Organists who play clubs and small halls need a two-manual drawbar organ keyboard that one person can carry and set on a stand. The left hand plays chords on the lower manual and must reach the drawbars between phrases without moving sideways off the keys. Sound goes to an outside amplifier. Buyers expect the look of a traditional console organ. It is used indoors, several evenings a week, and rides in a padded case.

The maker is a small builder of stage instruments with a light fabrication shop. It cannot pay for dedicated stamping dies, and a few people assemble everything with hand tools.

| Need | Target or limit |
|---|---|
| Volume | 600 a year |
| Factory cost | 900 euros at most |
| Manuals | two of 49 keys, C to C; octave 164 to 165 mm (playing standard) |
| Width, depth, height | 1,100 x 460 x 185 mm at most |
| Mass | 20 kg at most |
| Height between manuals | 65 mm at most |
| White key travel at the front | 8.5 to 11.5 mm |
| Key force at the front | starts at 0.3 to 0.7 N, never above 1.1 N |
| Note sounds | within the first 5 mm; strike speed readable over MIDI |
| Hard blow on a key | 20 N |
| Drawbars | nine; stroke 40 mm or more; moved by 2.5 N at most; survive a 50 N yank |
| Hand leaning on the top | 60 N |
| Connections | five 6.35 mm sockets for plugs 18 mm thick, two five-pin MIDI, USB type B |
| Mains | 100 to 240 V, IEC C13 lead, 30 W at most; exposed metal earthed |

## Design

## Where the drawbars go

One manual of 49 keys at a 164.5 mm octave is 681.5 mm wide, so width is fixed early and the controls must find room round the keys. Behind the upper manual they do not fit. The upper keybed ends 352 mm behind the lower key fronts, and a drawbar with its handle and tail is 134 mm long. That makes 486 mm against a limit of 460.

Putting them to the left of two aligned manuals gives a case about 968 mm wide, which fits, but the left hand then has to leave the keys sideways. I shift the upper manual 154 mm toward the treble instead. The control panel drops into the space this opens, and the drawbars stand straight behind the bottom octave of the lower manual. The case grows to 994 mm, still well inside 1,100.

## Stacking two keybeds

The upper manual sits 132 mm back and 56.5 mm up. Each keybed reaches 38 mm below its white key tops. When an upper key is pressed, its stop hook dips to about 41.5 mm below them, which leaves 15 mm over the lower keys.

Three ribs carry each keybed from the floor. The upper ribs stay low under the lower keybed and rise behind it, 2 mm clear of its rear edge. They need no support from the lower keybed.

## A case within 20 kg

A floor of 15 mm plywood weighs about 9.8 kg/m², and 1.2 mm steel weighs 9.4. The plywood would also need a separate earthed screen round the mains parts, so the floor, lid and panels are steel. Aluminium would be lighter, but the mass limit does not demand it and the cost limit speaks against it.

Thickness matters more. The instrument holds about 1.4 m² of sheet, or 13 kg. At 1.5 mm it would gain about 3.2 kg on a total of 18.0 and break the limit. Every sheet part is therefore 1.2 mm, and the large ones get their stiffness from folds.

The ends are 15 mm plywood cheeks, painted black, with 3 mm teak-veneered facings. They give the console look and take wood screws from inside, so no fixing shows on the ends.

## One spring for both kinds of key

A white key turns 3° about a 3 mm stainless rod 190 mm behind its front: 190 × sin 3° = 9.9 mm of travel. An extension spring pulls its tail down. Stretched 16.5 mm at about 0.47 N/mm, it pulls 7.8 N.

On a white key the spring acts 15 mm behind the rod, giving 7.8 × 15 / 190 = 0.62 N at the front. On a black key, whose front is only 139 mm from the rod, it acts at 10 mm and gives 0.56 N. The weight of the key and of a small steel bar in its front brings the starting force to an estimated 0.45 and 0.42 N. One spring thus serves all 98 keys.

A 20 N blow at the front becomes about 20 × 190 / 116 = 33 N on a stop felt. That felt lies on a folded shelf of the key frame, so the blow goes into steel and the contacts are spared. A hook under each key meets a second felt below the same shelf and sets the rest height.

## Sounding early and reading speed

One contact could sound a note but not time the stroke, so each key presses two silicone domes whose contacts close in turn. They lie 58 and 72 mm ahead of the rod, with gaps of 1.3 and 2.5 mm under their carbon pills. At the key front that is 1.3 × 190 / 58 = 4.3 mm and 2.5 × 190 / 72 = 6.6 mm. The organ sounds at the first; the interval gives the speed. A thin diaphragm in each crown takes up the rest of the stroke.

## Drawbars that can be yanked

Each bar moves a bought slide potentiometer with 60 mm of travel, of which 45 is used. Its 1.5 N friction holds the setting. If the potentiometer's own ends were the stops, a yank would land on its small lever. Instead the bar runs in an acetal channel, and a 4 mm square lug on it meets the ends of a slot in a steel plate. The lug sees 50 / (4 × 4) = 3 MPa in shear.

## Making 600 a year

Sheet parts are laser cut and, apart from the flat guide plate, bent, with nuts and posts clinched in where screws need a thread. The key frame's rod knuckles, guide fingers and felt shelf come from one blank, so the key pitch does not depend on fitting. Its knuckles need a curling tool, but no stamping die. Visible steel is powder coated, with bare patches for the earth. The ribs, guide plate and drip hood are galvanised sheet and need no coat.

The 58,800 keys a year justify injection moulds: eight for white shapes and one for black. ABS keys need even walls and 0.5° of draft. One drawbar mould serves three colours, and one knob mould two. Cheeks and facings are routed, felts die cut. The contact strips are moulded onto their pills.

Potentiometers, switches, sockets, feet, the mains inlet and an enclosed 5 V, 15 W supply are bought.

## Building from the floor up

1. Nuts, posts, earth studs and feet go into the pan; then the cheeks, with facings glued on, are screwed to it.
2. Earth leads, supply, inlet, drip hood, main board and ribs follow.
3. The bass panel and treble plate slide back onto shoulder screws in the cheeks, and one screw from below locks each.
4. Each keybed is built on the bench: rod, then black keys, white keys and springs. It slides back under catches on the ribs and takes three screws from above.
5. After the lower keybed come the middle rail, control panel, end block and upper keybed. The rail and end block bring their earth leads with them, and one nut clamps both leads to the pan before the upper keybed covers it.
6. Each cable is plugged in before a panel or keybed covers its connectors. Last, the lid's earth lead is connected and the lid is closed.

## Check against the brief

**Size, mass and layout.** Met: 994 × 415 × 165 mm of 1,100 × 460 × 185, 18.0 kg of 20, 56.5 mm between manuals of 65, two manuals of 49 keys, octave 164.5 mm within 164 to 165.

**Keys.** Travel is met at 9.9 mm, within 8.5 to 11.5. Force is to be tested: the estimated peaks are 0.84 N for white keys and 0.97 N for black. The sounding point, 4.3 mm by geometry, and the strike speed read from the second contact are to be tested on first mouldings, as is the 20 N blow.

**Drawbars.** Nine, with a 45 mm stroke where 40 is asked: met. The moving force, 1.5 N plus a little guide friction, and the 50 N yank are to be tested.

**Hand on the top.** To be tested. At mid-span the lid should bend about 1 mm, with the white keys 4 mm below its front edge. The control panel may dip about 3 mm, carrying its board with it.

**Connections and mains.** Met: sockets 21 mm apart for 18 mm plugs, all the named types, a C14 inlet and a 100 to 240 V supply of 15 W, which draws under 30 W at any efficiency above half. Pan and lid have earth studs, and the three panels with legs and the drip hood bond to the pan through bare seats, which is to be tested. The middle rail and end block are fixed only to the wooden cheeks, which would leave them unearthed, so each has a stud and its own earth lead to the pan. The circuits and software that read the contacts, make the sound and send MIDI are not in the model yet and must be designed.

**Cost.** Not costed: the 900 euro limit stays open until parts, mould shares and assembly hours are added up. The single sheet thickness, common spring and shared moulds serve it.

**Volume.** The processes suit 600 a year. That is about 12 a week, and a timed build must show that a few people can assemble them.

**Stand, transport and life.** Not shown. The feet are 902 mm apart, so a narrower stand may bear on the floor's screw heads; it needs pads there or a wider stand. Knocks in the padded case and wear of domes and felts need trials.

Some trade-offs remain. A note sounds at an estimated 0.76 N, close to the full key force, because the domes must fold first. The lower keybed comes out only after the lid, the upper keybed, the control panel, the end block and the middle rail. Nothing is sealed against spilled drinks. A glass tipped over the upper keys can drain through the spring holes, and some of these lie straight above the mains supply. A folded drip hood on the rear wall therefore covers the supply and the inlet's terminals. It reaches at least 9 mm past them at the front and both ends, and falls 6 mm toward the front. It must keep liquid off live parts, and a spill test has to prove it before release. That test must include the liquid that then lies on the floor, where the supply stands.

design.py (build123d, millimetres) builds the pieces and their assembly, and ends with product, the parts list, where each made piece names the folder of its shop programs. Part 1 of 2:

FILE: design.py
"""Dual-manual drawbar organ. x runs from the lower key fronts to the rear, y toward the bass end, z up."""
from itertools import pairwise
from math import hypot, radians, tan

from build123d import *


# Sheet steel
T, R = 1.2, 1.2  # thickness, inside radius
BEND = T + R
FLANGE = 15
M3_CLEAR, M3_CLINCH, STUD_D = 3.6, 4.2, 4

# Case
BASS_END, TREBLE_END = 95, -863  # inner faces of the cheeks
ENDS = (BASS_END, TREBLE_END)
WIDTH = BASS_END - TREBLE_END
END_PLAY = 0.5
PAN_Z, PAN_FRONT, PAN_REAR = 9, 19, 395
FLOOR_Z, WALL_INSIDE = PAN_Z + T, PAN_REAR - T
LEDGE_X, LEDGE_Z, LIP_X, LIP_Z = 8, 41, 31, 49.5
RAIL_X, RAIL_BOTTOM, RAIL_TOP, RAIL_DEPTH = 143, 73, 105.5, 20
FASCIA_X, COVER_Z, COVER_SCREW_X = 274, 157, 330
CLEAT_LENGTH, CLEAT_LEG, CLEAT_NUT, CLEAT_PITCH = 26, 22, 13, 15
CHEEK_T, FACING_T, EDGE_R = 15, 3, 1
CHEEK_BOTTOM, CHEEK_TOP, CHEEK_FRONT, CHEEK_REAR, CHEEK_BULGE = 5, 165, 8, 400, 11
NOSE, CROWN_X = (-6, 72), 305
NOTCH_BOTTOM, NOTCH_TOP, NOTCH_FRONT, NOTCH_NOSE = 46, 119, 101, (95, 76)
PILOT_D, PILOT_DEPTH = 2, 12
RIB_X, RIB_TOP, RIB_SCREWS_X = (40, 385), 26, (52, 160, 268, 373)
SHORT_RIB_END = 280  # leaves the floor free for the main board
ACCESS_D = 10  # holes for the screwdriver in the end block

# Keys: x from the white key's front, z from its top
OCTAVE = 164.5
WHITE = OCTAVE / 7
NOTES = "C C# D D# E F F# G G# A A# B".split() * 4 + ["top C"]
SLOTS = [3 * WHITE / 5] * 5 + [4 * WHITE / 7] * 7  # widths at the rear, C to B
SLOT_Y = [-(n // 12 * OCTAVE + sum(SLOTS[:n % 12]) + SLOTS[n % 12] / 2) for n in range(len(NOTES))]
SPAN = 4 * OCTAVE + WHITE
MANUALS = [Vector(0, 0, 70), Vector(132, -154, 126.5)]
KEY_WALL, KEY_GAP, KEY_DRAFT, KEY_DEPTH, KEY_NOSE = 2, 0.5, 0.5, 16, 8
HEAD_END = 50
STEM_END, HUB_WIDTH, CHANNEL = 180, 9, 9.4
BLACK_FRONT, BLACK_REAR, BLACK_WIDTH, BLACK_TOP_WIDTH = 51, 140, 12.4, 9.6
BLACK_HIGH, BLACK_LOW, BLACK_RAKE = 12, 8, 4
PIVOT_X, PIVOT_Z, ROD_D, BORE_D, SWING = 190, -8, 3, 3.2, 3
HOOK_X, HOOK_THROAT, HOOK_TIP, HOOK_BOTTOM = 54, 63, 76, -34.5
SNAP, JAW_ROOT, JAW_SLIT, HUB_BOTTOM = 0.3, 182, 1.2, -12  # the key clips onto the rod from the front
SPRING_X = {"white": 205, "black": 200}  # equal touch from one spring
SPRING_D, SPRING_WIRE, SPRING_FREE, TAIL_Z = 6, 0.6, 21.5, -KEY_WALL  # free length inside the hooks
FOOT_RING = (4.2, 6.6)  # inside and outside of the flat feet that press the domes
WEIGHT, WEIGHT_LENGTH = 5, 36

# Key frame and contacts, in the keys' coordinates
FINGER_X, FINGER_TOP, FINGER_WIDTH, SHELF_X = 59, -12, 5, 66
FELT_X, FELT_WIDTH, FELT_T, SHELF_Z = 68, 12, 3, -26.4
HOOK_TOP = SHELF_Z - FELT_T
TROUGH_X, TROUGH_Z, COMB_Z, CURL = 84, -38, -15, 290
WALL_X = PIVOT_X - BORE_D / 2
SPRING_RAIL_REAR, SPRING_HOLE_D, SPRING_BRIDGE = 220, 2, 2.4
SPRING_LENGTH = TAIL_Z - TROUGH_Z - T  # between tail and rail; the hooks reach round both
FRAME_INSET, ROD_LENGTH, ROD_CHAMFER, DAMPER_DEPTH = 1, 674, 0.8, 11
FRAME_LENGTH = SPAN - 2 * FRAME_INSET
FRAME_SCREW_X, RIBS_Y = 215, (-33, -341, -649)
CATCH_X, CATCH_LENGTH, CATCH_NOSE, CATCH_HEIGHT = 100, 8, 6, 5  # on each rib, through a slot in the trough
PCB_T, BOARD_R, POST = 1.6, 2, 12
CONTACT_Z = TROUGH_Z + POST
CONTACT_BOARD = (97, -SPAN + 2, 164, 0)
CONTACT_POSTS = [(x, (SLOT_Y[n] + SLOT_Y[n + 1]) / 2) for n in (0, 9, 19, 28, 38, 47) for x in (103, 149)]
DOMES = {132: 1.3, 118: 2.5}  # x: gap under the pill; they close 4.3 and 6.6 into the key's stroke of 10
PILL_D, PILL_T, WEB = 2.5, 0.5, 0.5
CROWN_R, CROWN_WALL, CROWN_Z, SKIRT_R, DIAPHRAGM_Z = 2.4, 0.8, 4.4, 5.6, 3.7
STRIP_X, STRIP_WIDTH, STRIP_T, STRIP_END, VENT = sum(DOMES) / 2, 30, 2.4, 6.8, (1.5, 1)
PEG_D, PEG_BARB, PEG_TAIL, PEG_LENGTH, PEG_KEYS = 2.5, 3.1, 1.6, 8, range(0, 12, 2)
CONTACT_PLUG = (157.5, -330)

# Panels beside the keys: front, rear, top, y at the keys, y at the cheek, z of the ledge under the front
PANEL_RAKE, PANEL_SKIRT, PANEL_SCREW_DROP, PANEL_GAP = 30, 31, 23, 1
PANELS = {
    "Bass panel": (0, 150, 72, PANEL_GAP, BASS_END, LEDGE_Z),
    "Treble plate": (0, 150, 72, -SPAN - PANEL_GAP, TREBLE_END, LEDGE_Z),
    "Control panel": (129, 360, 130, MANUALS[1].Y + PANEL_GAP, BASS_END, RAIL_TOP),
    "End block": (129, 290, 130, MANUALS[1].Y - SPAN - PANEL_GAP, TREBLE_END, RAIL_TOP)}
LEG_X, LEG_WIDTH = {"Bass panel": 110, "Treble plate": 110, "Control panel": 250}, 30
SHOULDER_D, PANEL_SLIDE = 4, 12  # a panel with a leg slides back onto two shoulder screws in the cheek
BASS_Z, CONTROL_Z = PANELS["Bass panel"][2], PANELS["Control panel"][2]

# Controls
BASS_KNOBS = [(85, 18), (85, 62), (122, 18), (122, 40), (122, 62)]
CONTROL_KNOBS = [(x, y) for x in (158, 184, 210) for y in (75, 50)] + [(236, 62.5)]
BASS_TOGGLE, CONTROL_TOGGLE = (85, 40), (210, 28)
BUTTONS, BASS_BUTTON = [(158, 21 - 25 * n) for n in range(7)], (28, 30)
KNOB_D, KNOB_HEIGHT, KNOB_ROOF = 8, 11.5, 1.5
SHAFT_D, SHAFT_FLAT, SHAFT_TOP, POT_X = 6, 1.5, 20, -0.5  # Alps RK09K, whose body and lugs stand off the shaft
BUTTON_D, BUTTON_HEIGHT, BUTTON_PLAY, PLUNGER_D, BUTTON_TRAVEL = 9, 2, 0.8, 3.5, 0.3
TOGGLE_HOLE = 5.5
GRIP = 0.1  # interference of what is pushed on
DRAWBAR_PITCH = 16.5
DRAWBAR_Y = [-3 - DRAWBAR_PITCH * n for n in range(9)]
DRAWBAR_COLOURS = "Brown Brown White White Black White Black Black White".split()
STROKE, SETTINGS = 45, (7, 0, 7, 4, 0, 6, 3, 8, 1)
PULLS = [STROKE * setting / 8 for setting in SETTINGS]
GUIDE_SIZE, GUIDE_HEIGHT, GUIDE_FLOOR, GUIDE_WALL, GUIDE_PLAY = (76, 148), POST - T, 3, 1.6, 0.3
DRAWBAR_Z, STEM_LENGTH, STEM_WIDTH, STEM_HEIGHT = CONTROL_Z + GUIDE_FLOOR, 64, 8, GUIDE_HEIGHT - GUIDE_FLOOR - GUIDE_PLAY
STEM_TAIL, STOP_LUG = 40, 4
HANDLE_LENGTH, HANDLE_WIDTH, HANDLE_HEIGHT, GRIP_LENGTH, GRIP_HEIGHT = 30, 13, 11, 16, 20
LEVER, LEVER_IN, SLIDER_TRAVEL = (4, 2), FASCIA_X - 1 + STEM_LENGTH, 60  # Bourns PTA6043
SLIDER_X = LEVER_IN - STROKE / 2
GUIDE_AT, GUIDE_HOLES = Vector(SLIDER_X, DRAWBAR_Y[4]), [(x * 30, y * 2.5 * DRAWBAR_PITCH) for x in (-1, 1) for y in (-1, 1)]
GUIDE_POSTS = [(GUIDE_AT.X + x, GUIDE_AT.Y + y) for x, y in GUIDE_HOLES]

# Boards as (x0, y0, x1, y1), their posts and plugs, and the rear wall
BASS_BOARD, BASS_PLUG = (22, 6, 146, 88), (139.5, 47)
BASS_POSTS = [(x, y) for x in (28, 68, 140) for y in (12, 82)]
CONTROL_BOARD, CONTROL_PLUG = (146, -147, 358, 88), (351.5, 35)
CONTROL_POSTS = [(171, 37), (171, -41), (171, -116), *((x, y) for x in (262, 352) for y in (80, -11, -127))]
MAIN_BOARD, MAIN_POWER = (296, -150, 393, 76), (335, -142)
MAIN_PLUGS = [(311, 50 - 24 * n) for n in range(4)]
MAIN_POSTS = [(x, y) for x in (303, 386) for y in (69, -52, -143)]
MAIN_TOP = PAN_Z + POST + PCB_T
JACKS_Y, MIDI_Y, USB_Y = [52 - 21 * n for n in range(5)], (-72, -97), -122
JACK_AXIS, JACK_NOSE = 8, -1.5  # Neutrik NRJ6HF, whose nose stands off the middle of its legs
MIDI_AXIS, USB_SIZE = 10, (12, 11)
SUPPLY_AT, SUPPLY_SIZE, SUPPLY_PITCH = (345, -280), (51, 62.5, 28), 39
INLET_Y, INLET_Z, INLET_SIZE, INLET_DEPTH, INLET_PITCH, INLET_FLANGE = -410, 45, (47, 27), 26, 40, 3
EARTH_AT, COVER_EARTH = [(345, -385), (325, -350)], (-360, COVER_Z - 11)  # the inlet's stud, the stud for supply and cover; y and z on the cover
TREBLE_EARTH, RAIL_EARTH, BLOCK_EARTH = (200, -827), (-815, 89), (282, -850)  # x and y on the pan; y and z on the middle rail; x and y on the end block
HOOD_FRONT, HOOD_Z, HOOD_ENDS = 310, 79, (-235, -446)  # over the supply and the inlet's terminals
WASHER_T, LUG_T, LUG_LENGTH = 0.5, 0.8, 14
FEET = [(x, y) for x in (60, 350) for y in (BASS_END - 28, TREBLE_END + 28)]
FOOT_D, FOOT_WEB = 20, 3

# Screw seats: z points from the work toward the head
DOWN, FORWARD, BACK = Rot(180, 0, 0), Rot(0, -90, 0), Rot(0, 90, 0)
INWARD = {BASS_END: Rot(90, 0, 0), TREBLE_END: Rot(-90, 0, 0)}
FACING = {BASS_END: Rot(0, 0, 0), TREBLE_END: Rot(0, 0, 180)}
BEDS = [Pos(manual) for manual in MANUALS]
RAIL_CLEATS = [Pos(RAIL_X + T, y, (RAIL_BOTTOM + RAIL_TOP) / 2) * FORWARD * FACING[y] for y in ENDS]
COVER_CLEATS = [Pos(COVER_SCREW_X, y, COVER_Z - T) * FACING[y] for y in ENDS]
CLEAT_SEAT = Pos(0, -CLEAT_NUT, T)
CLEAT_WOOD_SEATS = [Pos(x * CLEAT_PITCH / 2, -T, -FLANGE) * INWARD[BASS_END] for x in (-1, 1)]
RAIL_SEATS = [cleat * CLEAT_SEAT for cleat in RAIL_CLEATS]
COVER_SEATS = [cleat * CLEAT_SEAT for cleat in COVER_CLEATS]
REAR_SEATS = [Pos(PAN_REAR + T, BASS_END - WIDTH * n / 8, COVER_Z - 12) * BACK for n in (1, 3, 5, 7)]
FOOT_SEATS = [Pos(x, y, PAN_Z - FOOT_WEB) * DOWN for x, y in FEET]
INLET_SEATS = [Pos(PAN_REAR + INLET_FLANGE, INLET_Y, INLET_Z + z * INLET_PITCH / 2) * BACK for z in (-1, 1)]
HOOD_SEATS = [Pos(PAN_REAR, y, HOOD_Z + 9) * BACK for y in (-270, -410)]
SUPPLY_SEATS = [Pos(SUPPLY_AT[0], SUPPLY_AT[1] + y * SUPPLY_PITCH / 2, PAN_Z) * DOWN for y in (-1, 1)]
FRAME_SEATS = [Pos(FRAME_SCREW_X, y + 9, TROUGH_Z + T) for y in RIBS_Y]
EARTH_SEATS = [*(Pos(x, y, FLOOR_Z) for x, y in EARTH_AT), Pos(PAN_REAR, *COVER_EARTH) * FORWARD * Rot(0, 0, 90),
               Pos(*TREBLE_EARTH, FLOOR_Z), Pos(RAIL_X + T, *RAIL_EARTH) * BACK * Rot(0, 0, -90), Pos(*BLOCK_EARTH, PANELS["End block"][2] - T) * Rot(0, 180, 0)]
RIBS = [[Pos(0, manual.Y + y, 0) for y in RIBS_Y] for manual in MANUALS]
RIB_SEATS = [[Pos(x, -9, PAN_Z) * DOWN for x in RIB_SCREWS_X[:count]] for count in (3, 4)]
RIB_FLOOR_SEATS = [rib * seat for ribs, seats in zip(RIBS, RIB_SEATS) for rib in ribs for seat in seats]
LEG_SEATS = {name: Pos(x, PANELS[name][3] + (-8 if PANELS[name][4] == BASS_END else 8), PAN_Z) * DOWN for name, x in LEG_X.items()}
PAN_WOOD_SEATS = [Pos(x, y, PAN_Z + 19) * INWARD[y] * Pos(0, 0, T) for y in ENDS for x in range(55, 370, 77)]
PANEL_WOOD_SEATS = {name: [Pos(x, y, top - PANEL_SCREW_DROP) * INWARD[y] * Pos(0, 0, T) for x in (front + 65, rear - 8)]
                    for name, (front, rear, top, _, y, _) in PANELS.items()}
CLEAT_SCREW_SEATS = [cleat * seat for cleat in RAIL_CLEATS + COVER_CLEATS for seat in CLEAT_WOOD_SEATS]
WOOD_SEATS = PAN_WOOD_SEATS + PANEL_WOOD_SEATS["End block"] + CLEAT_SCREW_SEATS
SHOULDER_SEATS = [seat * Pos(0, 0, -T) for name in LEG_X for seat in PANEL_WOOD_SEATS[name]]
ON_BASE = (Align.CENTER, Align.CENTER, Align.MIN)


def strip(*points):
    """Section of folded sheet, whose metal lies left of the line."""
    line = [Vector(point) for point in points]
    ways = [(b - a).normalized() for a, b in pairwise(line)]
    left = [Vector(-way.Y, way.X) for way in ways]
    mitres = [left[0], *((a + b) / (1 + a.dot(b)) for a, b in pairwise(left)), left[-1]]
    other = [point + mitre * T for point, mitre in zip(line, mitres)]
    with BuildSketch() as section:
        Polygon(*line, *other[::-1], align=None)
        for (a, b), near, far in zip(pairwise(ways), line[1:], other[1:]):
            inside, outside = (far, near) if a.cross(b).Z > 0 else (near, far)
            fillet(section.vertices().sort_by_distance(inside)[0], R)
            fillet(section.vertices().sort_by_distance(outside)[0], BEND)
    return section.sketch


def area(x0, y0, x1, y1, mode=Mode.ADD):
    """A rectangle between two corners, in the open sketch."""
    with Locations(((x0 + x1) / 2, (y0 + y1) / 2)):
        Rectangle(abs(x1 - x0), abs(y1 - y0), mode=mode)


def pierce(places, diameter):
    """Holes through the sheet at these places, in the open part."""
    with Locations(*places):
        Cylinder(diameter / 2, 10, mode=Mode.SUBTRACT)


def level(points, z):
    return [Pos(x, y, z) for x, y in points]


# ---------------------------------------------------------------- case

def make_pan():
    with BuildPart() as pan:
        with BuildSketch(Plane.XZ.offset(-BASS_END)):
            add(strip((LIP_X - T, LIP_Z), (LIP_X - T, LEDGE_Z), (LEDGE_X, LEDGE_Z), (PAN_FRONT, PAN_Z), (PAN_REAR, PAN_Z), (PAN_REAR, COVER_Z - 3)))
        extrude(amount=WIDTH)
        with BuildSketch(Plane.XY.offset(LEDGE_Z - T)):  # the lip stands under the keys only
            area(LIP_X - BEND - T, BASS_END, LIP_X, 0)
            area(LIP_X - BEND - T, TREBLE_END, LIP_X, -SPAN)
        extrude(amount=FLANGE, mode=Mode.SUBTRACT)
        front, rear = LIP_X + 9, PAN_REAR - 15
        with BuildSketch(Plane.XY.offset(PAN_Z)):  # reliefs for the end flanges
            for y in ENDS:
                area(front - 2, y - 4, rear + 2, y + 4)
        extrude(amount=T, mode=Mode.SUBTRACT)
        with BuildSketch(Plane.YZ.offset(front)):
            add(strip((TREBLE_END, LEDGE_Z - 3), (TREBLE_END, PAN_Z), (BASS_END, PAN_Z), (BASS_END, LEDGE_Z - 3)))
        extrude(amount=rear - front)
        pierce(PAN_WOOD_SEATS + RIB_FLOOR_SEATS + SUPPLY_SEATS + HOOD_SEATS + [*LEG_SEATS.values()], M3_CLEAR)
        pierce(REAR_SEATS + INLET_SEATS + level(MAIN_POSTS + FEET, PAN_Z), M3_CLINCH)
        pierce(EARTH_SEATS[:2] + EARTH_SEATS[3:4], STUD_D)
        with BuildSketch(Plane.YZ.offset(PAN_REAR)):  # sockets
            with Locations([(y + JACK_NOSE, MAIN_TOP + JACK_AXIS) for y in JACKS_Y]):
                Circle(6)
            with Locations([(y, MAIN_TOP + MIDI_AXIS) for y in MIDI_Y]):
                Circle(8)
            with Locations((USB_Y, MAIN_TOP + USB_SIZE[1] / 2)):
                RectangleRounded(USB_SIZE[0] + 1, USB_SIZE[1] + 1, 0.5)
            with Locations((INLET_Y, INLET_Z)):
                RectangleRounded(INLET_SIZE[0] + 1, INLET_SIZE[1] + 1, 1)
            area(COVER_EARTH[0] - 8, COVER_EARTH[1] - 7, COVER_EARTH[0] + LUG_LENGTH + 6, COVER_Z)  # passes the cover's earth stud
        extrude(amount=-T, mode=Mode.SUBTRACT)
    return pan.part


def make_cover():
    with BuildPart() as cover:
        with BuildSketch(Plane.XZ.offset(END_PLAY - BASS_END)):
            add(strip((PAN_REAR + T, COVER_Z - 20), (PAN_REAR + T, COVER_Z), (FASCIA_X, COVER_Z), (FASCIA_X, CONTROL_Z + 0.5)))
        extrude(amount=WIDTH - 2 * END_PLAY)
        with BuildSketch(Plane.YZ.offset(FASCIA_X)):  # the drawbars pass without touching
            with Locations([(y, DRAWBAR_Z) for y in DRAWBAR_Y]):
                Rectangle(STEM_WIDTH + 2, 2 * STEM_HEIGHT + 2)
        extrude(amount=T, mode=Mode.SUBTRACT)
        pierce(COVER_SEATS + REAR_SEATS, M3_CLEAR)
        pierce(EARTH_SEATS[2:3], STUD_D)
    return cover.part


def make_middle_rail():
    with BuildPart() as rail:
        with BuildSketch(Plane.XZ.offset(END_PLAY - BASS_END)):
            add(strip((RAIL_X + RAIL_DEPTH, RAIL_TOP), (RAIL_X, RAIL_TOP), (RAIL_X, RAIL_BOTTOM), (RAIL_X + 10, RAIL_BOTTOM)))
        extrude(amount=WIDTH - 2 * END_PLAY)
        with Locations([(RAIL_X, y, RAIL_BOTTOM) for y in ENDS]):  # the lower flange passes the cleats
            Box(2 * RAIL_DEPTH, 2 * CLEAT_LEG + 4, 2 * (BEND + T), mode=Mode.SUBTRACT)
        pierce(RAIL_SEATS, M3_CLEAR)
        pierce(EARTH_SEATS[4:5], STUD_D)
    return rail.part


def make_drip_hood():
    """Hangs on the rear wall and sheds a spill from the spring holes ahead of the supply."""
    with BuildPart() as hood:
        with BuildSketch(Plane.XZ.offset(-HOOD_ENDS[0])):
            add(strip((HOOD_FRONT, HOOD_Z - 18), (HOOD_FRONT, HOOD_Z - 6), (WALL_INSIDE, HOOD_Z), (WALL_INSIDE, HOOD_Z + 17)))
        extrude(amount=HOOD_ENDS[0] - HOOD_ENDS[1])
        pierce(HOOD_SEATS, M3_CLINCH)
    return hood.part


def make_cleat():
    with BuildPart() as cleat:
        with BuildSketch(Plane.YZ):
            add(strip((0, -CLEAT_LEG), (0, 0), (-CLEAT_LEG, 0)))
        extrude(amount=CLEAT_LENGTH / 2, both=True)
        pierce(CLEAT_WOOD_SEATS, M3_CLEAR)
        pierce([CLEAT_SEAT], M3_CLINCH)
    return cleat.part


def make_rib(manual):
    """A Z-section that stiffens the floor and carries the lower (0) or upper (1) key frame."""
    x, _, z = MANUALS[manual]
    front, rear = RIB_X[0], (SHORT_RIB_END, RIB_X[1])[manual]
    top, seat_front, seat_rear = z + TROUGH_Z, x + TROUGH_X + 6, x + SPRING_RAIL_REAR + 1
    catch, relief = x + CATCH_X, top - 6
    with BuildPart() as rib:
        with BuildSketch(Plane.YZ.offset(front)):
            add(strip((-FLANGE, FLOOR_Z), (0, FLOOR_Z), (0, top - T), (FLANGE + 1, top - T)))
        extrude(amount=rear - front)
        with BuildSketch(Plane.XZ):
            area(front, RIB_TOP, seat_front, top)
            area(seat_rear, RIB_TOP, rear, top)
            area(seat_front, relief, catch + CATCH_LENGTH + 3, top)
            area(x + WALL_X - 4, relief, x + FRAME_SCREW_X - 5.5, top)  # room for the springs' hooks
        extrude(amount=2 * FLANGE, both=True, mode=Mode.SUBTRACT)
        with BuildSketch(Plane.XZ):  # the trough slides back under this catch
            area(seat_front, relief, catch, top)
            area(catch, relief, catch + CATCH_LENGTH, top + CATCH_HEIGHT)
            Polygon((catch, top + T + 0.2), (catch, top + CATCH_HEIGHT), (catch - CATCH_NOSE, top + CATCH_HEIGHT), (catch - CATCH_NOSE, top + T + 1), align=None)
        extrude(amount=T)
        pierce([*RIB_SEATS[manual], Pos(x, -RIBS_Y[0], z) * FRAME_SEATS[0]], M3_CLINCH)
    return rib.part

def make_panel(name):
    """A top with a raked front and two skirts; the skirt at the keys may run down to the pan as a leg."""
    front, rear, top, keys_y, cheek_y, ledge = PANELS[name]
    low_y, high_y = sorted((keys_y, cheek_y))
    rake, bottom = tan(radians(PANEL_RAKE)), top - PANEL_SKIRT
    nose = front + BEND * tan(radians(45 + PANEL_RAKE / 2)) + 1
    drop, step = top - ledge, front + 38 + PANEL_SLIDE
    with BuildPart() as panel:
        with BuildSketch(Plane.YZ.offset(nose)):
            add(strip((high_y, bottom), (high_y, top), (low_y, top), (low_y, bottom)))
        extrude(amount=rear - nose)
        with BuildSketch(Plane.XZ):  # the skirts follow the front and step over the ledge
            Polygon((nose, top - BEND - 2), (nose + rake * (drop - BEND - 2), ledge), (step, ledge), (step, bottom - 1), (nose, bottom - 1), align=None)
        extrude(amount=WIDTH, both=True, mode=Mode.SUBTRACT)
        with BuildSketch(Plane.XZ.offset(BEND - high_y)):
            add(strip((nose + 5, top), (front, top), (front + rake * drop, ledge)))
        extrude(amount=high_y - low_y - 2 * BEND)
        if name in LEG_X:
            with BuildSketch(Plane.YZ.offset(LEG_X[name])):
                if cheek_y == BASS_END:
                    add(strip((keys_y, bottom), (keys_y, FLOOR_Z + T), (keys_y - FLANGE, FLOOR_Z + T)))
                else:
                    add(strip((keys_y + FLANGE, FLOOR_Z + T), (keys_y, FLOOR_Z + T), (keys_y, bottom)))
            extrude(amount=LEG_WIDTH / 2, both=True)
            pierce([LEG_SEATS[name]], M3_CLINCH)
            with BuildSketch(Plane.XZ.offset(-cheek_y)):  # bayonet slots for the shoulder screws
                half = SHOULDER_D / 2 + 0.2
                for x, _, z in (seat.position for seat in PANEL_WOOD_SEATS[name]):
                    area(x - half - 0.5, z - half, x + PANEL_SLIDE, z + half)
                    area(x + PANEL_SLIDE - 3, z + half, x + PANEL_SLIDE + 3, bottom)
            extrude(amount=T, both=True, mode=Mode.SUBTRACT)
        else:
            pierce(PANEL_WOOD_SEATS[name], M3_CLEAR)
            pierce([Pos(0, keys_y - cheek_y, 0) * seat for seat in PANEL_WOOD_SEATS[name]], ACCESS_D)
            pierce(EARTH_SEATS[5:], STUD_D)
    return panel.part


def make_bass_panel():
    with BuildPart() as panel:
        add(make_panel("Bass panel"))
        pierce(level(BASS_KNOBS, BASS_Z), SHAFT_D + 1)
        pierce(level([BASS_TOGGLE], BASS_Z), TOGGLE_HOLE)
        pierce(level([BASS_BUTTON], BASS_Z), BUTTON_D + 1)
        pierce(level(BASS_POSTS, BASS_Z), M3_CLINCH)
    return panel.part

def make_control_panel():
    with BuildPart() as panel:
        add(make_panel("Control panel"))
        pierce(level(CONTROL_KNOBS, CONTROL_Z), SHAFT_D + 1)
        pierce(level([CONTROL_TOGGLE], CONTROL_Z), TOGGLE_HOLE)
        pierce(level(BUTTONS, CONTROL_Z), BUTTON_D + 1)
        pierce(level(CONTROL_POSTS + GUIDE_POSTS, CONTROL_Z), M3_CLINCH)
        with BuildSketch(Plane.XY.offset(CONTROL_Z)):  # for the sliders' levers
            with Locations([(SLIDER_X, y) for y in DRAWBAR_Y]):
                SlotCenterToCenter(STROKE + LEVER[0], LEVER[1] + 2)
        extrude(amount=-T, mode=Mode.SUBTRACT)
    return panel.part


def cheek_outline(end=BASS_END):
    with BuildSketch() as outline:
        with BuildLine():
            Polyline(NOSE, (CHEEK_FRONT, CHEEK_BOTTOM), (CHEEK_REAR, CHEEK_BOTTOM))
            SagittaArc((CHEEK_REAR, CHEEK_TOP), (CHEEK_REAR, CHEEK_BOTTOM), CHEEK_BULGE)
            Line((CHEEK_REAR, CHEEK_TOP), (CROWN_X, CHEEK_TOP))
            TangentArc((CROWN_X, CHEEK_TOP), NOSE, tangent=(-1, 0))
        make_face()
        fillet(outline.vertices().sort_by(Axis.X)[0], 18)
        fillet([v for v in outline.vertices() if v.Y < CHEEK_BOTTOM + 1 or v.X > CROWN_X + 1], 11)
    return outline.sketch if end == BASS_END else outline.sketch.mirror(Plane.XZ)


def make_cheek(end):
    """Lies flat, inner face up at z = 0."""
    with BuildPart() as cheek:
        with BuildSketch():
            add(cheek_outline(end))
        extrude(amount=CHEEK_T, dir=(0, 0, -1))
        fillet(cheek.edges().group_by(Axis.Z)[-1], EDGE_R)
        with Locations(pilots(end)):
            Hole(PILOT_D / 2, PILOT_DEPTH)
    return cheek.part


def pilots(end):
    return [(at.X, at.Z if end == BASS_END else -at.Z) for seat in WOOD_SEATS + SHOULDER_SEATS if abs((at := seat.position).Y - end) < 2 * T]


def make_facing():
    with BuildPart() as facing:
        with BuildSketch() as outline:
            add(cheek_outline())
            with BuildSketch(mode=Mode.SUBTRACT) as notch:
                with BuildLine():
                    rear = CHEEK_REAR + 2 * CHEEK_BULGE
                    Polyline(NOTCH_NOSE, (NOTCH_FRONT, NOTCH_BOTTOM), (rear, NOTCH_BOTTOM), (rear, NOTCH_TOP), (CROWN_X, NOTCH_TOP))
                    TangentArc((CROWN_X, NOTCH_TOP), NOTCH_NOSE, tangent=(-1, 0))
                make_face()
                fillet(notch.vertices().sort_by(Axis.X)[:2], 8)
            fillet(outline.vertices().sort_by(Axis.X)[-2:], 4)
        extrude(amount=FACING_T)
    return facing.part


# ---------------------------------------------------------------- keybed

def key_underside(spring_x):
    """The lower edge of a key's walls, from front to tail, without the throat of its hook."""
    return [(-2, -1.6), (2.4, -1.6), (2.8, -KEY_NOSE), (22, -KEY_NOSE), (HEAD_END, -KEY_DEPTH), (HOOK_X, -KEY_DEPTH),
            (HOOK_X + 1, HOOK_BOTTOM), (HOOK_TIP - 1, HOOK_BOTTOM), (HOOK_TIP, -KEY_DEPTH), (STEM_END - 2, -KEY_DEPTH),
            (STEM_END + 2, HUB_BOTTOM), (PIVOT_X + 4, HUB_BOTTOM), (spring_x - 3.5, TAIL_Z), (spring_x + 3, TAIL_Z)]


def hook_throat():
    with BuildSketch() as throat:
        area(HOOK_THROAT, HOOK_TOP, HOOK_TIP + 2, -KEY_DEPTH)
    return throat.sketch


def pivot_jaws():
    """The bore, its flared mouth to the rear, and the slit that lets the lower jaw spring."""
    lip, throat, mouth = (ROD_D - SNAP) / 2, 1.5, 10
    flare = (mouth - throat) * tan(radians(10))
    with BuildSketch() as jaws:
        with Locations((PIVOT_X, PIVOT_Z)):
            Circle(BORE_D / 2)
            Polygon((0, -lip), (throat, -lip), (mouth, -lip - flare), (mouth, lip + flare), (throat, lip), (0, lip), align=None)
        with Locations(((JAW_ROOT + PIVOT_X) / 2, PIVOT_Z)):
            SlotOverall(PIVOT_X - JAW_ROOT, JAW_SLIT)
    return jaws.sketch


def white_head(note):
    """y of the head's bass and treble edges, from the middle of the key's slot."""
    n = NOTES.index(note)
    bass = -WHITE * sum("#" not in lower for lower in NOTES[:n]) - SLOT_Y[n]
    return bass - KEY_GAP / 2, bass - WHITE + KEY_GAP / 2


def key_boss():
    """A tube from the foot up to the key's ceiling, tied to both walls."""
    (inside, outside), height = (d / 2 for d in FOOT_RING), KEY_DEPTH + BLACK_HIGH
    lean = height * tan(radians(KEY_DRAFT))
    with BuildPart() as boss:
        with BuildSketch():
            Rectangle(1.1, 2 * WHITE)
        extrude(amount=height, taper=-KEY_DRAFT)
        Cone(outside, outside + lean, height, align=ON_BASE)
        Cone(inside, inside - lean, height, align=ON_BASE, mode=Mode.SUBTRACT)
    return boss.part


def key_hollow(note):
    """The room inside a key. The two bosses left in it end in flat rings that cover the crowns of the domes."""
    black = "#" in note
    spring_x = SPRING_X["black" if black else "white"]
    with BuildPart() as hollow:
        with BuildSketch(Plane.XY.offset(HOOK_BOTTOM)):
            area(BLACK_FRONT + 1.7 if black else HEAD_END - 0.4, -CHANNEL / 2, STEM_END - KEY_WALL, CHANNEL / 2)
            area(STEM_END - 5, KEY_WALL - HUB_WIDTH / 2, spring_x + 2.5, HUB_WIDTH / 2 - KEY_WALL)
            if not black:
                bass, treble = white_head(note)
                area(4, treble + KEY_WALL, HEAD_END - KEY_WALL, bass - KEY_WALL)
            if note == "top C":
                area(HEAD_END - 0.4, treble + KEY_WALL, STEM_END - KEY_WALL, -CHANNEL / 2 - 1.2)
        extrude(amount=-HOOK_BOTTOM - KEY_WALL, taper=KEY_DRAFT)
        if black:
            with BuildPart() as crown:
                with BuildSketch(Plane.XY.offset(-KEY_WALL)):
                    area(BLACK_FRONT + 2.2, -4.1, BLACK_REAR - 1.8, 4.1)
                with BuildSketch(Plane.XY.offset(BLACK_HIGH)):
                    area(BLACK_FRONT + BLACK_RAKE + 2.2, -2.9, BLACK_REAR - 3, 2.9)
                loft()
                split(bisect_by=Plane(BLACK_CEILING), keep=Keep.BOTTOM)
        with Locations([(x, 0, -KEY_DEPTH) for x in DOMES]):
            add(key_boss(), mode=Mode.SUBTRACT)
    return hollow.part


BLACK_CEILING = Pos(BLACK_FRONT + BLACK_RAKE, 0, BLACK_HIGH - 1.7) * Rot(0, 2.5, 0)
WEIGHT_SEATS = {note: BLACK_CEILING * Pos(5, 0, 0) if "#" in note else Pos(6, sum(white_head(note)) / 2, -KEY_WALL) for note in set(NOTES)}


def make_key(note):
    """A white key by its note, or the black key; y = 0 is the middle of its slot."""
    black = "#" in note
    spring_x = SPRING_X["black" if black else "white"]
    half = (BLACK_WIDTH if black else SLOTS[NOTES.index(note) % 12] - KEY_GAP) / 2
    with BuildPart() as key:
        with BuildSketch(Plane.XY.offset(HOOK_BOTTOM)) as plan:
            area(BLACK_FRONT if black else HEAD_END - 1, -half, STEM_END, half)
            area(STEM_END - 1, -HUB_WIDTH / 2, spring_x + 1.3, HUB_WIDTH / 2)
            if not black:
                bass, treble = white_head(note)
                area(0, treble, STEM_END if note == "top C" else HEAD_END, bass)
                fillet(plan.vertices().group_by(Axis.X)[0], 1.5)
        extrude(amount=-HOOK_BOTTOM)
        draft(key.faces().sort_by(Axis.Z)[1:-1], Plane.XY.offset(HOOK_BOTTOM), KEY_DRAFT)
        if black:
            with BuildPart() as crown:
                with BuildSketch():
                    area(BLACK_FRONT + 0.4, 0.4 - half, BLACK_REAR, half - 0.4)
                with BuildSketch(Plane.XY.offset(BLACK_HIGH + 0.5)):
                    area(BLACK_FRONT + BLACK_RAKE, -BLACK_TOP_WIDTH / 2, BLACK_REAR - 1.2, BLACK_TOP_WIDTH / 2)
                loft()
                with BuildSketch(Plane.XZ):
                    with BuildLine():
                        SagittaArc((BLACK_FRONT, BLACK_HIGH), (BLACK_REAR, BLACK_LOW), 0.7)
                        Polyline((BLACK_REAR, BLACK_LOW), (BLACK_REAR, 0), (BLACK_FRONT, 0), (BLACK_FRONT, BLACK_HIGH))
                    make_face()
                extrude(amount=half, both=True, mode=Mode.INTERSECT)
                fillet(crown.edges().filter_by_position(Axis.Z, 1, 20), 1.5)
        else:
            fillet(key.edges().group_by(Axis.Z)[-1], 0.6)
        add(key_hollow(note), mode=Mode.SUBTRACT)
        with BuildSketch(Plane.XZ):
            edge = key_underside(spring_x)
            Polygon((edge[0][0], HOOK_BOTTOM - 1), (edge[-1][0], HOOK_BOTTOM - 1), *edge[::-1], align=None)
            add(hook_throat())
            add(pivot_jaws())
        extrude(amount=WHITE, both=True, mode=Mode.SUBTRACT)
        pierce([(spring_x - 2.6, 0, 0)], 2.5)  # the spring's hook goes round the end of the tail
    return key.part


def make_key_weight():
    with BuildPart() as weight:
        Box(WEIGHT_LENGTH, WEIGHT, WEIGHT, align=(Align.MIN, Align.CENTER, Align.MAX))
    return weight.part


def make_key_spring():
    with BuildPart() as spring:
        Cylinder(SPRING_D / 2, SPRING_LENGTH, align=ON_BASE)
        Hole(SPRING_D / 2 - SPRING_WIRE)
    return spring.part


def make_key_frame():
    """A trough with guide fingers and a shelf for the felts in front, and knuckles for the rod behind."""
    with BuildPart() as frame:
        with BuildSketch(Plane.XZ.offset(FRAME_INSET)):
            with BuildLine():
                inside, outside = (CenterArc((PIVOT_X, PIVOT_Z), BORE_D / 2 + wall, 180, -CURL) for wall in (0, T))
                Line(inside @ 0, outside @ 0)
                Line(inside @ 1, outside @ 1)
            make_face()
            add(strip((FINGER_X, FINGER_TOP), (FINGER_X, SHELF_Z), (TROUGH_X, SHELF_Z), (TROUGH_X, TROUGH_Z), (WALL_X, TROUGH_Z), (WALL_X, PIVOT_Z)))
        extrude(amount=FRAME_LENGTH)
        with BuildSketch(Plane.XY.offset(TROUGH_Z)):
            area(FINGER_X, 0, SHELF_X, -SPAN)
            with Locations([(FINGER_X, y) for y in SLOT_Y]):
                Rectangle(2 * (SHELF_X - FINGER_X), FINGER_WIDTH, mode=Mode.SUBTRACT)
        extrude(amount=-TROUGH_Z, mode=Mode.SUBTRACT)
        with BuildSketch(Plane.XY.offset(COMB_Z)):
            area(PIVOT_X - 5, 0, PIVOT_X + 5, -SPAN)
            for bass, treble in pairwise(SLOT_Y):
                area(PIVOT_X - 5, bass - HUB_WIDTH / 2 - 0.05, PIVOT_X + 5, treble + HUB_WIDTH / 2 + 0.05, Mode.SUBTRACT)
        extrude(amount=-COMB_Z, mode=Mode.SUBTRACT)
        with BuildSketch(Plane.XY.offset(TROUGH_Z)):  # slots for the ribs' catches
            for y in RIBS_Y:
                area(CATCH_X - 0.5, y - T - 0.5, CATCH_X + CATCH_NOSE + CATCH_LENGTH + 2, y + 0.5)
        extrude(amount=T, mode=Mode.SUBTRACT)
        pierce(level(CONTACT_POSTS, TROUGH_Z), M3_CLINCH)
    return frame.part


SPRING_SEATS = [Vector(SPRING_X["black" if "#" in note else "white"], y, TAIL_Z - SPRING_LENGTH) for note, y in zip(NOTES, SLOT_Y)]


def make_spring_rail():
    """Each spring hooks round the bridge between two holes."""
    with BuildPart() as rail:
        with BuildSketch(Plane.XZ.offset(FRAME_INSET)):
            add(strip((WALL_X, COMB_Z - 2), (WALL_X, TROUGH_Z), (SPRING_RAIL_REAR, TROUGH_Z)))
        extrude(amount=FRAME_LENGTH)
        pierce([seat + (side * (SPRING_BRIDGE + SPRING_HOLE_D) / 2, 0) for seat in SPRING_SEATS for side in (-1, 1)], SPRING_HOLE_D)
        pierce(FRAME_SEATS, M3_CLEAR)
    return rail.part


def make_pivot_rod():
    with BuildPart() as rod:
        with BuildSketch(Plane.XZ):
            Circle(ROD_D / 2)
        extrude(amount=ROD_LENGTH)
        chamfer(rod.edges().filter_by(GeomType.CIRCLE), ROD_CHAMFER)
    return rod.part


def make_stop_felt():
    with BuildPart() as felt:
        with BuildSketch():
            area(0, -FRAME_INSET, FELT_WIDTH, FRAME_INSET - SPAN)
        extrude(amount=FELT_T)
    return felt.part


def make_guide_damper():
    """Stretched over the guide finger, whose top is its origin; it runs in the key with silicone grease."""
    with BuildPart() as damper:
        with BuildSketch(Plane.XY.offset(-DAMPER_DEPTH)):
            RectangleRounded(4.2, CHANNEL - 0.8, 1)
        extrude(amount=DAMPER_DEPTH + 1.5)
        Box(T - GRIP, FINGER_WIDTH - 3 * GRIP, DAMPER_DEPTH, align=(Align.CENTER, Align.CENTER, Align.MAX), mode=Mode.SUBTRACT)
    return damper.part


PEGS_Y = [(SLOT_Y[n] + SLOT_Y[n + 1]) / 2 for n in PEG_KEYS]


def make_dome(gap):
    """A shallow skirt that folds under 0.6 N, a crown, and in it a diaphragm that carries the pill and takes the overtravel."""
    top, post, rim = -KEY_DEPTH - CONTACT_Z - PCB_T, PILL_D / 2, CROWN_R + CROWN_WALL
    skirt, diaphragm = (CROWN_Z - STRIP_T) / (SKIRT_R - CROWN_R - WEB), (CROWN_Z - DIAPHRAGM_Z) / (CROWN_R - post)  # slopes
    foot, inner = SKIRT_R + WEB * hypot(1, 1 / skirt), WEB * hypot(1, diaphragm)
    with BuildPart() as dome:
        with BuildSketch(Plane.XZ):
            Polygon((0, gap + PILL_T), (post, gap + PILL_T), (post, DIAPHRAGM_Z), (CROWN_R, CROWN_Z), (CROWN_R + WEB, CROWN_Z), (SKIRT_R, STRIP_T), (foot, STRIP_T),
                    (rim, STRIP_T + skirt * (foot - rim)), (rim, top), (CROWN_R, top), (CROWN_R, CROWN_Z + inner), (post, DIAPHRAGM_Z + inner), (0, DIAPHRAGM_Z + inner), align=None)
        revolve(axis=Axis.Z)
    return dome.part


def make_peg():
    """Its tail is pulled through the board until the barb springs out behind."""
    neck = (PEG_D + GRIP) / 2
    with BuildPart() as peg:
        with BuildSketch(Plane.XZ):
            Polygon((0, 0), (0, -PEG_LENGTH), (PEG_TAIL / 2, -PEG_LENGTH), (PEG_TAIL / 2, -PEG_LENGTH / 2), (PEG_BARB / 2, -PCB_T - 0.4), (neck, -PCB_T), (neck, 0), align=None)
        revolve(axis=Axis.Z)
    return peg.part


def pill_places(count):
    return [Pos(x, y, gap) for x, gap in DOMES.items() for y in SLOT_Y[:count]]


def make_contact_strip(count):
    """Silicone of 40 Shore A, moulded onto the carbon pills."""
    with BuildPart() as contacts:
        with BuildSketch():
            area(STRIP_X - STRIP_WIDTH / 2, SLOT_Y[0] + STRIP_END, STRIP_X + STRIP_WIDTH / 2, SLOT_Y[count - 1] - STRIP_END)
            with Locations([(x, y) for x in DOMES for y in SLOT_Y[:count]]):
                Circle(SKIRT_R, mode=Mode.SUBTRACT)
        extrude(amount=STRIP_T)
        with Locations([(STRIP_X, y) for y in SLOT_Y[:count]]):  # air channels, through both domes to both edges
            Box(STRIP_WIDTH, *VENT, align=ON_BASE, mode=Mode.SUBTRACT)
        for x, gap in DOMES.items():
            dome = make_dome(gap)
            with Locations([(x, y) for y in SLOT_Y[:count]]):
                add(dome)
        with Locations([(STRIP_X, y) for y in PEGS_Y]):
            add(make_peg())
    return contacts.part

# ---------------------------------------------------------------- controls

def make_drawbar():
    """Its origin is under the socket for the slider's lever."""
    front, wall = -STEM_LENGTH - HANDLE_LENGTH, 1.8
    with BuildPart() as drawbar:
        for inset, mode in ((0, Mode.ADD), (wall, Mode.SUBTRACT)):
            with BuildPart(mode=mode) as handle:
                with BuildSketch():
                    with Locations((front + HANDLE_LENGTH / 2, 0)):
                        RectangleRounded(HANDLE_LENGTH - 2 * inset, HANDLE_WIDTH - 2 * inset, 3 - inset)
                extrude(amount=HANDLE_HEIGHT - inset, taper=1)
                fillet(handle.edges().group_by(Axis.Z)[-1], 0.6)
                for z, length, width in ((HANDLE_HEIGHT - 3, GRIP_LENGTH, HANDLE_WIDTH - 1.8), (GRIP_HEIGHT - inset, GRIP_LENGTH - 5, HANDLE_WIDTH - 2.6)):
                    with BuildSketch(Plane.XY.offset(z)):
                        with Locations((front + length / 2 + z / 9, 0)):
                            RectangleRounded(length - 2 * inset, width - 2 * inset, 3 - inset)
                loft()
                fillet(handle.edges().group_by(Axis.Z)[-1], 2.5 - inset)
        with BuildSketch():
            area(-STEM_LENGTH - 1, -STEM_WIDTH / 2, STEM_TAIL, STEM_WIDTH / 2)
        extrude(amount=STEM_HEIGHT, taper=1)
        with BuildSketch(Plane.XY.offset(STEM_HEIGHT)):  # meets the ends of its slot in the guide plate
            Rectangle(STOP_LUG, STOP_LUG)
        extrude(amount=GUIDE_PLAY + T + 0.3, taper=1)
        with BuildSketch():
            area(-STEM_LENGTH, wall - STEM_WIDTH / 2, -4, STEM_WIDTH / 2 - wall)
            area(4, wall - STEM_WIDTH / 2, STEM_TAIL - wall, STEM_WIDTH / 2 - wall)
        extrude(amount=STEM_HEIGHT - wall, taper=1, mode=Mode.SUBTRACT)
        with BuildSketch():  # the socket drives the lever lengthwise and leaves it free sideways
            Rectangle(LEVER[0] + 0.2, LEVER[1] + 1.4)
        extrude(amount=STEM_HEIGHT - wall, taper=0.5, mode=Mode.SUBTRACT)
        with Locations([(1 - STEM_LENGTH + STROKE * n / 8, 0, STEM_HEIGHT) for n in range(1, 9)]):  # one tick a level
            Box(0.8, STEM_WIDTH, 0.6, mode=Mode.SUBTRACT)
    return drawbar.part


def guide_plan(post_d, slot):
    """The outline of the drawbar guide and its plate, with holes at the posts and a slot for each bar."""
    with BuildSketch() as plan:
        Rectangle(*GUIDE_SIZE)
        with Locations(GUIDE_HOLES):
            Circle(post_d / 2, mode=Mode.SUBTRACT)
        with GridLocations(0, DRAWBAR_PITCH, 1, len(DRAWBAR_Y)):
            RectangleRounded(*slot, 0.5, mode=Mode.SUBTRACT)
    return plan.sketch


def make_drawbar_guide():
    """Nine channels in which the bars slide; the guide plate roofs them."""
    with BuildPart() as guide:
        with BuildSketch():
            add(guide_plan(M3_CLINCH + 0.4, (STROKE + LEVER[0] + 4, LEVER[1] + 2)))
        extrude(amount=GUIDE_FLOOR)
        with BuildSketch(Plane.XY.offset(GUIDE_FLOOR)):
            with GridLocations(0, DRAWBAR_PITCH, 1, len(DRAWBAR_Y)):
                with GridLocations(0, STEM_WIDTH + GUIDE_PLAY + GUIDE_WALL, 1, 2):
                    Rectangle(GUIDE_SIZE[0], GUIDE_WALL)
        extrude(amount=GUIDE_HEIGHT - GUIDE_FLOOR, taper=0.5)
    return guide.part


def make_guide_plate():
    with BuildPart() as plate:
        with BuildSketch():
            add(guide_plan(M3_CLEAR, (STROKE + STOP_LUG, STOP_LUG + 2)))
        extrude(amount=T)
    return plate.part


def shaft_section(diameter, flat, play=0):
    with BuildSketch() as section:
        Circle(diameter / 2 + play)
        area(flat + play, -diameter, diameter, diameter, Mode.SUBTRACT)
    return section.sketch


def ribbed_bore(diameter, flat, depth):
    """The room in a push-on cap: it clears the shaft, which three crush ribs grip from just inside the mouth to the end."""
    rib = 0.5
    with BuildPart() as bore:
        with BuildSketch():
            add(shaft_section(diameter, flat, GRIP))
        extrude(amount=depth, taper=0.5)
        for angle, reach in ((0, flat), (120, diameter / 2), (240, diameter / 2)):
            with Locations(Rot(0, 0, angle) * Pos(reach - GRIP / 2 + rib, 0, 0.6)):
                Cylinder(rib, depth, align=ON_BASE, mode=Mode.SUBTRACT)
    return bore.part


KNOB_Z = POST + 0.5


def make_knob():
    """Seats on the shoulder of the shaft's flat."""
    with BuildPart() as knob:
        with BuildSketch():
            Circle(KNOB_D / 2)
        extrude(amount=KNOB_HEIGHT, taper=0.5)
        fillet(knob.edges().sort_by(Axis.Z)[-1], 0.6)
        add(ribbed_bore(SHAFT_D, SHAFT_FLAT, KNOB_HEIGHT - KNOB_ROOF), mode=Mode.SUBTRACT)
        with Locations((KNOB_D / 2, 0, KNOB_HEIGHT)):  # pointer
            Box(KNOB_D - 1, 0.8, 0.8, mode=Mode.SUBTRACT)
    return knob.part


def make_button():
    """Translucent, for a lamp under it. It is pushed on the plunger, whose end is level with the panel's face, and its flange hangs clear of the panel."""
    flange_top, flange_t = -T - BUTTON_PLAY, 1.5
    with BuildPart() as button:
        with BuildSketch(Plane.XY.offset(flange_top)):
            Circle(BUTTON_D / 2 + 1.5)
        extrude(amount=-flange_t)
        with BuildSketch(Plane.XY.offset(flange_top)):
            Circle(BUTTON_D / 2)
        extrude(amount=BUTTON_HEIGHT - flange_top, taper=1)
        fillet(button.edges().sort_by(Axis.Z)[-1], 0.8)
        with Locations((0, 0, flange_top - flange_t)):
            add(ribbed_bore(PLUNGER_D, PLUNGER_D / 2, flange_t - flange_top), mode=Mode.SUBTRACT)
    return button.part

# ---------------------------------------------------------------- boards

def make_board(corners, posts, *drillings):
    """Each drilling is (places of parts, their pegs and stout legs as (x, y, diameter))."""
    with BuildPart() as board:
        with BuildSketch() as outline:
            area(*corners)
            fillet(outline.vertices(), BOARD_R)
            for places, holes in ((posts, [(0, 0, M3_CLEAR)]), *drillings):
                for x, y, d in holes:
                    with Locations([Vector(place) + (x, y) for place in places]):
                        Circle(d / 2, mode=Mode.SUBTRACT)
        extrude(amount=PCB_T)
    return board.part


BOARD_PEGS = [(STRIP_X, y - OCTAVE * n) for n in range(4) for y in PEGS_Y]
POT_LUGS = [(POT_X, y, 2) for y in (-4.4, 4.4)]
SLIDER_LUGS = [(side * x, y, 1.7) for side in (-1, 1) for x, y in ((32.6, -4.2), (31.4, 4.2))]
JACK_LEGS = [(-13.95, 3.6, 3), *((x, y, d) for x, d in ((-17.1, 1.5), (-10.75, 1.5), (-7.6, 2), (-4.4, 1.5)) for y in (-5.72, 5.72))]
MIDI_PINS = [(x, y, 1.4) for x, y in ((-12.5, 7.5), (-12.5, 0), (-12.5, -7.5), (-15, 5), (-15, -5), (-3.5, 5), (-3.5, -5))]
USB_LUGS, POWER_PINS = [(-10.3, y, 2.3) for y in (-6, 6)], [(x, 0, 1.7) for x in (-2, 2)]


def make_contact_board():
    return make_board(CONTACT_BOARD, CONTACT_POSTS, (BOARD_PEGS, [(0, 0, PEG_D)]))


def make_bass_board():
    return make_board(BASS_BOARD, BASS_POSTS, (BASS_KNOBS, POT_LUGS))


def make_control_board():
    return make_board(CONTROL_BOARD, CONTROL_POSTS, (CONTROL_KNOBS, POT_LUGS), ([(SLIDER_X, y) for y in DRAWBAR_Y], SLIDER_LUGS))


def make_main_board():
    sockets = [([(WALL_INSIDE, y) for y in ys], legs) for ys, legs in ((JACKS_Y, JACK_LEGS), (MIDI_Y, MIDI_PINS), ([USB_Y], USB_LUGS))]
    return make_board(MAIN_BOARD, MAIN_POSTS, ([MAIN_POWER], POWER_PINS), *sockets)


# ---------------------------------------------------------------- bought parts

def turned(*steps, bore=0):
    """A round part from steps of (diameter, from z, to z)."""
    with BuildPart() as part:
        for d, z0, z1 in steps:
            with Locations((0, 0, z0)):
                Cylinder(d / 2, z1 - z0, align=ON_BASE)
        if bore:
            Hole(bore / 2)
    return part.part


def make_screw(d, length, head_d):
    with BuildPart() as screw:
        add(turned((d, -length, 0), (head_d, 0, 2.4)))
        chamfer(screw.edges().sort_by(Axis.Z)[-1], 1.1)
    return screw.part


def make_nut(d, across_flats, height):
    with BuildPart() as nut:
        with BuildSketch():
            RegularPolygon(across_flats / 2, 6, major_radius=False)
            Circle(d / 2, mode=Mode.SUBTRACT)
        extrude(amount=height)
    return nut.part


def make_housing(size, cavity, x=0):
    """The body of a control, standing on its board, with the room of its moving part."""
    with BuildPart() as housing:
        with Locations((x, 0)):
            Box(*size, align=ON_BASE)
        add(cavity, mode=Mode.SUBTRACT)
    return housing.part


def make_pot_shaft():
    with BuildPart() as shaft:
        add(turned((8, 2, 4), (SHAFT_D, 4, KNOB_Z)))
        with BuildSketch(Plane.XY.offset(KNOB_Z)):
            add(shaft_section(SHAFT_D, SHAFT_FLAT))
        extrude(amount=SHAFT_TOP - KNOB_Z)
    return shaft.part


def make_slider():
    with BuildPart() as slider:
        Box(SLIDER_TRAVEL + 15, 9, 6.5, align=ON_BASE)
        with Locations((0, 0, 2)):
            Box(SLIDER_TRAVEL + 10, 6.1, 3.1, align=ON_BASE, mode=Mode.SUBTRACT)
            Box(SLIDER_TRAVEL + LEVER[0] + 1, LEVER[1] + 0.1, 5, align=ON_BASE, mode=Mode.SUBTRACT)
    return slider.part


def make_slider_lever():
    with BuildPart() as lever:
        with Locations((0, 0, 2)):
            Box(10, 6, 3, align=ON_BASE)
            Box(*LEVER, 18, align=ON_BASE)
    return lever.part


TOGGLE_THROW = 12


def make_toggle():
    with BuildPart() as toggle:
        Box(8, 7, 9, align=ON_BASE)
        Cylinder(2.4, POST + 2, align=ON_BASE)
        with Locations((0, 0, POST)):
            Sphere(1.65, mode=Mode.SUBTRACT)
            Cone(1.1, 1.6, 2, align=ON_BASE, mode=Mode.SUBTRACT)
    return toggle.part


def make_toggle_lever():
    with BuildPart() as lever:
        Sphere(1.6)
        Cone(0.9, 1.2, 12, align=ON_BASE)
    return lever.part


def make_jack():
    """6.35 mm socket; like the other sockets, its origin is on the board at the inside of the rear wall."""
    with BuildPart() as jack:
        Box(24, 16, 15, align=(Align.MAX, Align.CENTER, Align.MIN))
        with BuildSketch(Plane.YZ):
            with Locations((JACK_NOSE, JACK_AXIS)):
                Circle(5.5)
        extrude(amount=7)
        with Locations(Pos(7, JACK_NOSE, JACK_AXIS) * BACK):
            Hole(6.4 / 2, 30)
    return jack.part


def make_midi_socket():
    with BuildPart() as socket:
        Box(16, 21, 20, align=(Align.MAX, Align.CENTER, Align.MIN))
        with BuildSketch(Plane.YZ):
            with Locations((0, MIDI_AXIS)):  # DIN 41524, five pins over 180 degrees
                Circle(7)
                Circle(5.8, mode=Mode.SUBTRACT)
                with PolarLocations(3.5, 5, 180, 180, endpoint=True):
                    Circle(0.75)
        extrude(amount=-10, mode=Mode.SUBTRACT)
    return socket.part


def make_usb_socket():
    with BuildPart() as socket:
        Box(16, *USB_SIZE, align=(Align.MAX, Align.CENTER, Align.MIN))
        with BuildSketch(Plane.YZ):
            with Locations((0, USB_SIZE[1] / 2)):  # USB type B
                Rectangle(8.45, 7.8)
                Rectangle(5.6, 3.2, mode=Mode.SUBTRACT)
        extrude(amount=-9, mode=Mode.SUBTRACT)
    return socket.part


def make_supply():
    with BuildPart() as supply:
        Box(*SUPPLY_SIZE, align=ON_BASE)
        with GridLocations(0, SUPPLY_PITCH, 1, 2):
            Cylinder(1.5, 6, align=ON_BASE, mode=Mode.SUBTRACT)
    return supply.part


def make_inlet():
    """Its origin is on the outside of the rear wall, z outward."""
    with BuildPart() as inlet:
        with BuildSketch():
            RectangleRounded(INLET_PITCH + 9, INLET_SIZE[0] + 6, 4)
            with GridLocations(INLET_PITCH, 0, 2, 1):
                Circle(M3_CLEAR / 2, mode=Mode.SUBTRACT)
        extrude(amount=INLET_FLANGE)
        with BuildSketch():
            RectangleRounded(INLET_SIZE[1], INLET_SIZE[0], 1)
        extrude(amount=-INLET_DEPTH)
        with BuildSketch(Plane.XY.offset(INLET_FLANGE)):  # IEC 60320 C14
            with Locations((0, -12)):
                RectangleRounded(24.5, 16.5, 2)
                with Locations((-7, 2), (7, 2), (0, -2)):
                    Rectangle(2, 4, mode=Mode.SUBTRACT)
        extrude(amount=-17, mode=Mode.SUBTRACT)
        with Locations((0, 16, INLET_FLANGE)):  # rocker
            Box(16, 10, 3, align=ON_BASE)
    return inlet.part


def make_earth_lug():
    with BuildPart() as lug:
        with BuildSketch():
            Circle(4.5)
            area(0, -2.5, LUG_LENGTH, 2.5)
            Circle(4.3 / 2, mode=Mode.SUBTRACT)
        extrude(amount=LUG_T)
    return lug.part


# ---------------------------------------------------------------- assembly

if __name__ == "__main__":
    KEYS = [(m, n) for m in (0, 1) for n in range(len(NOTES))]
    key_places = [BEDS[m] * Pos(0, SLOT_Y[n], 0) for m, n in KEYS]
    kinds = ["Black key" if "#" in NOTES[n] else f"Key {NOTES[n]}" for _, n in KEYS]
    knob_places = level(BASS_KNOBS, BASS_Z - POST) + level(CONTROL_KNOBS, CONTROL_Z - POST)
    toggle_places = [Pos(*BASS_TOGGLE, BASS_Z - POST), Pos(*CONTROL_TOGGLE, CONTROL_Z - POST)]
    button_places = level(BUTTONS, CONTROL_Z - POST) + level([BASS_BUTTON], BASS_Z - POST)
    lever_places = [Pos(LEVER_IN - pull, y, CONTROL_Z - POST) for pull, y in zip(PULLS, DRAWBAR_Y)]

    # Posts, nuts and screws, each with the copy that holds its thread
    posts = [*((place * DOWN, "Bass panel-1") for place in level(BASS_POSTS, BASS_Z)),
             *((place * DOWN, "Control panel-1") for place in level(CONTROL_POSTS, CONTROL_Z)),
             *((place, "Pan-1") for place in level(MAIN_POSTS, PAN_Z)),
             *((BEDS[m] * place, f"Key frame-{m + 1}") for m in (0, 1) for place in level(CONTACT_POSTS, TROUGH_Z))]
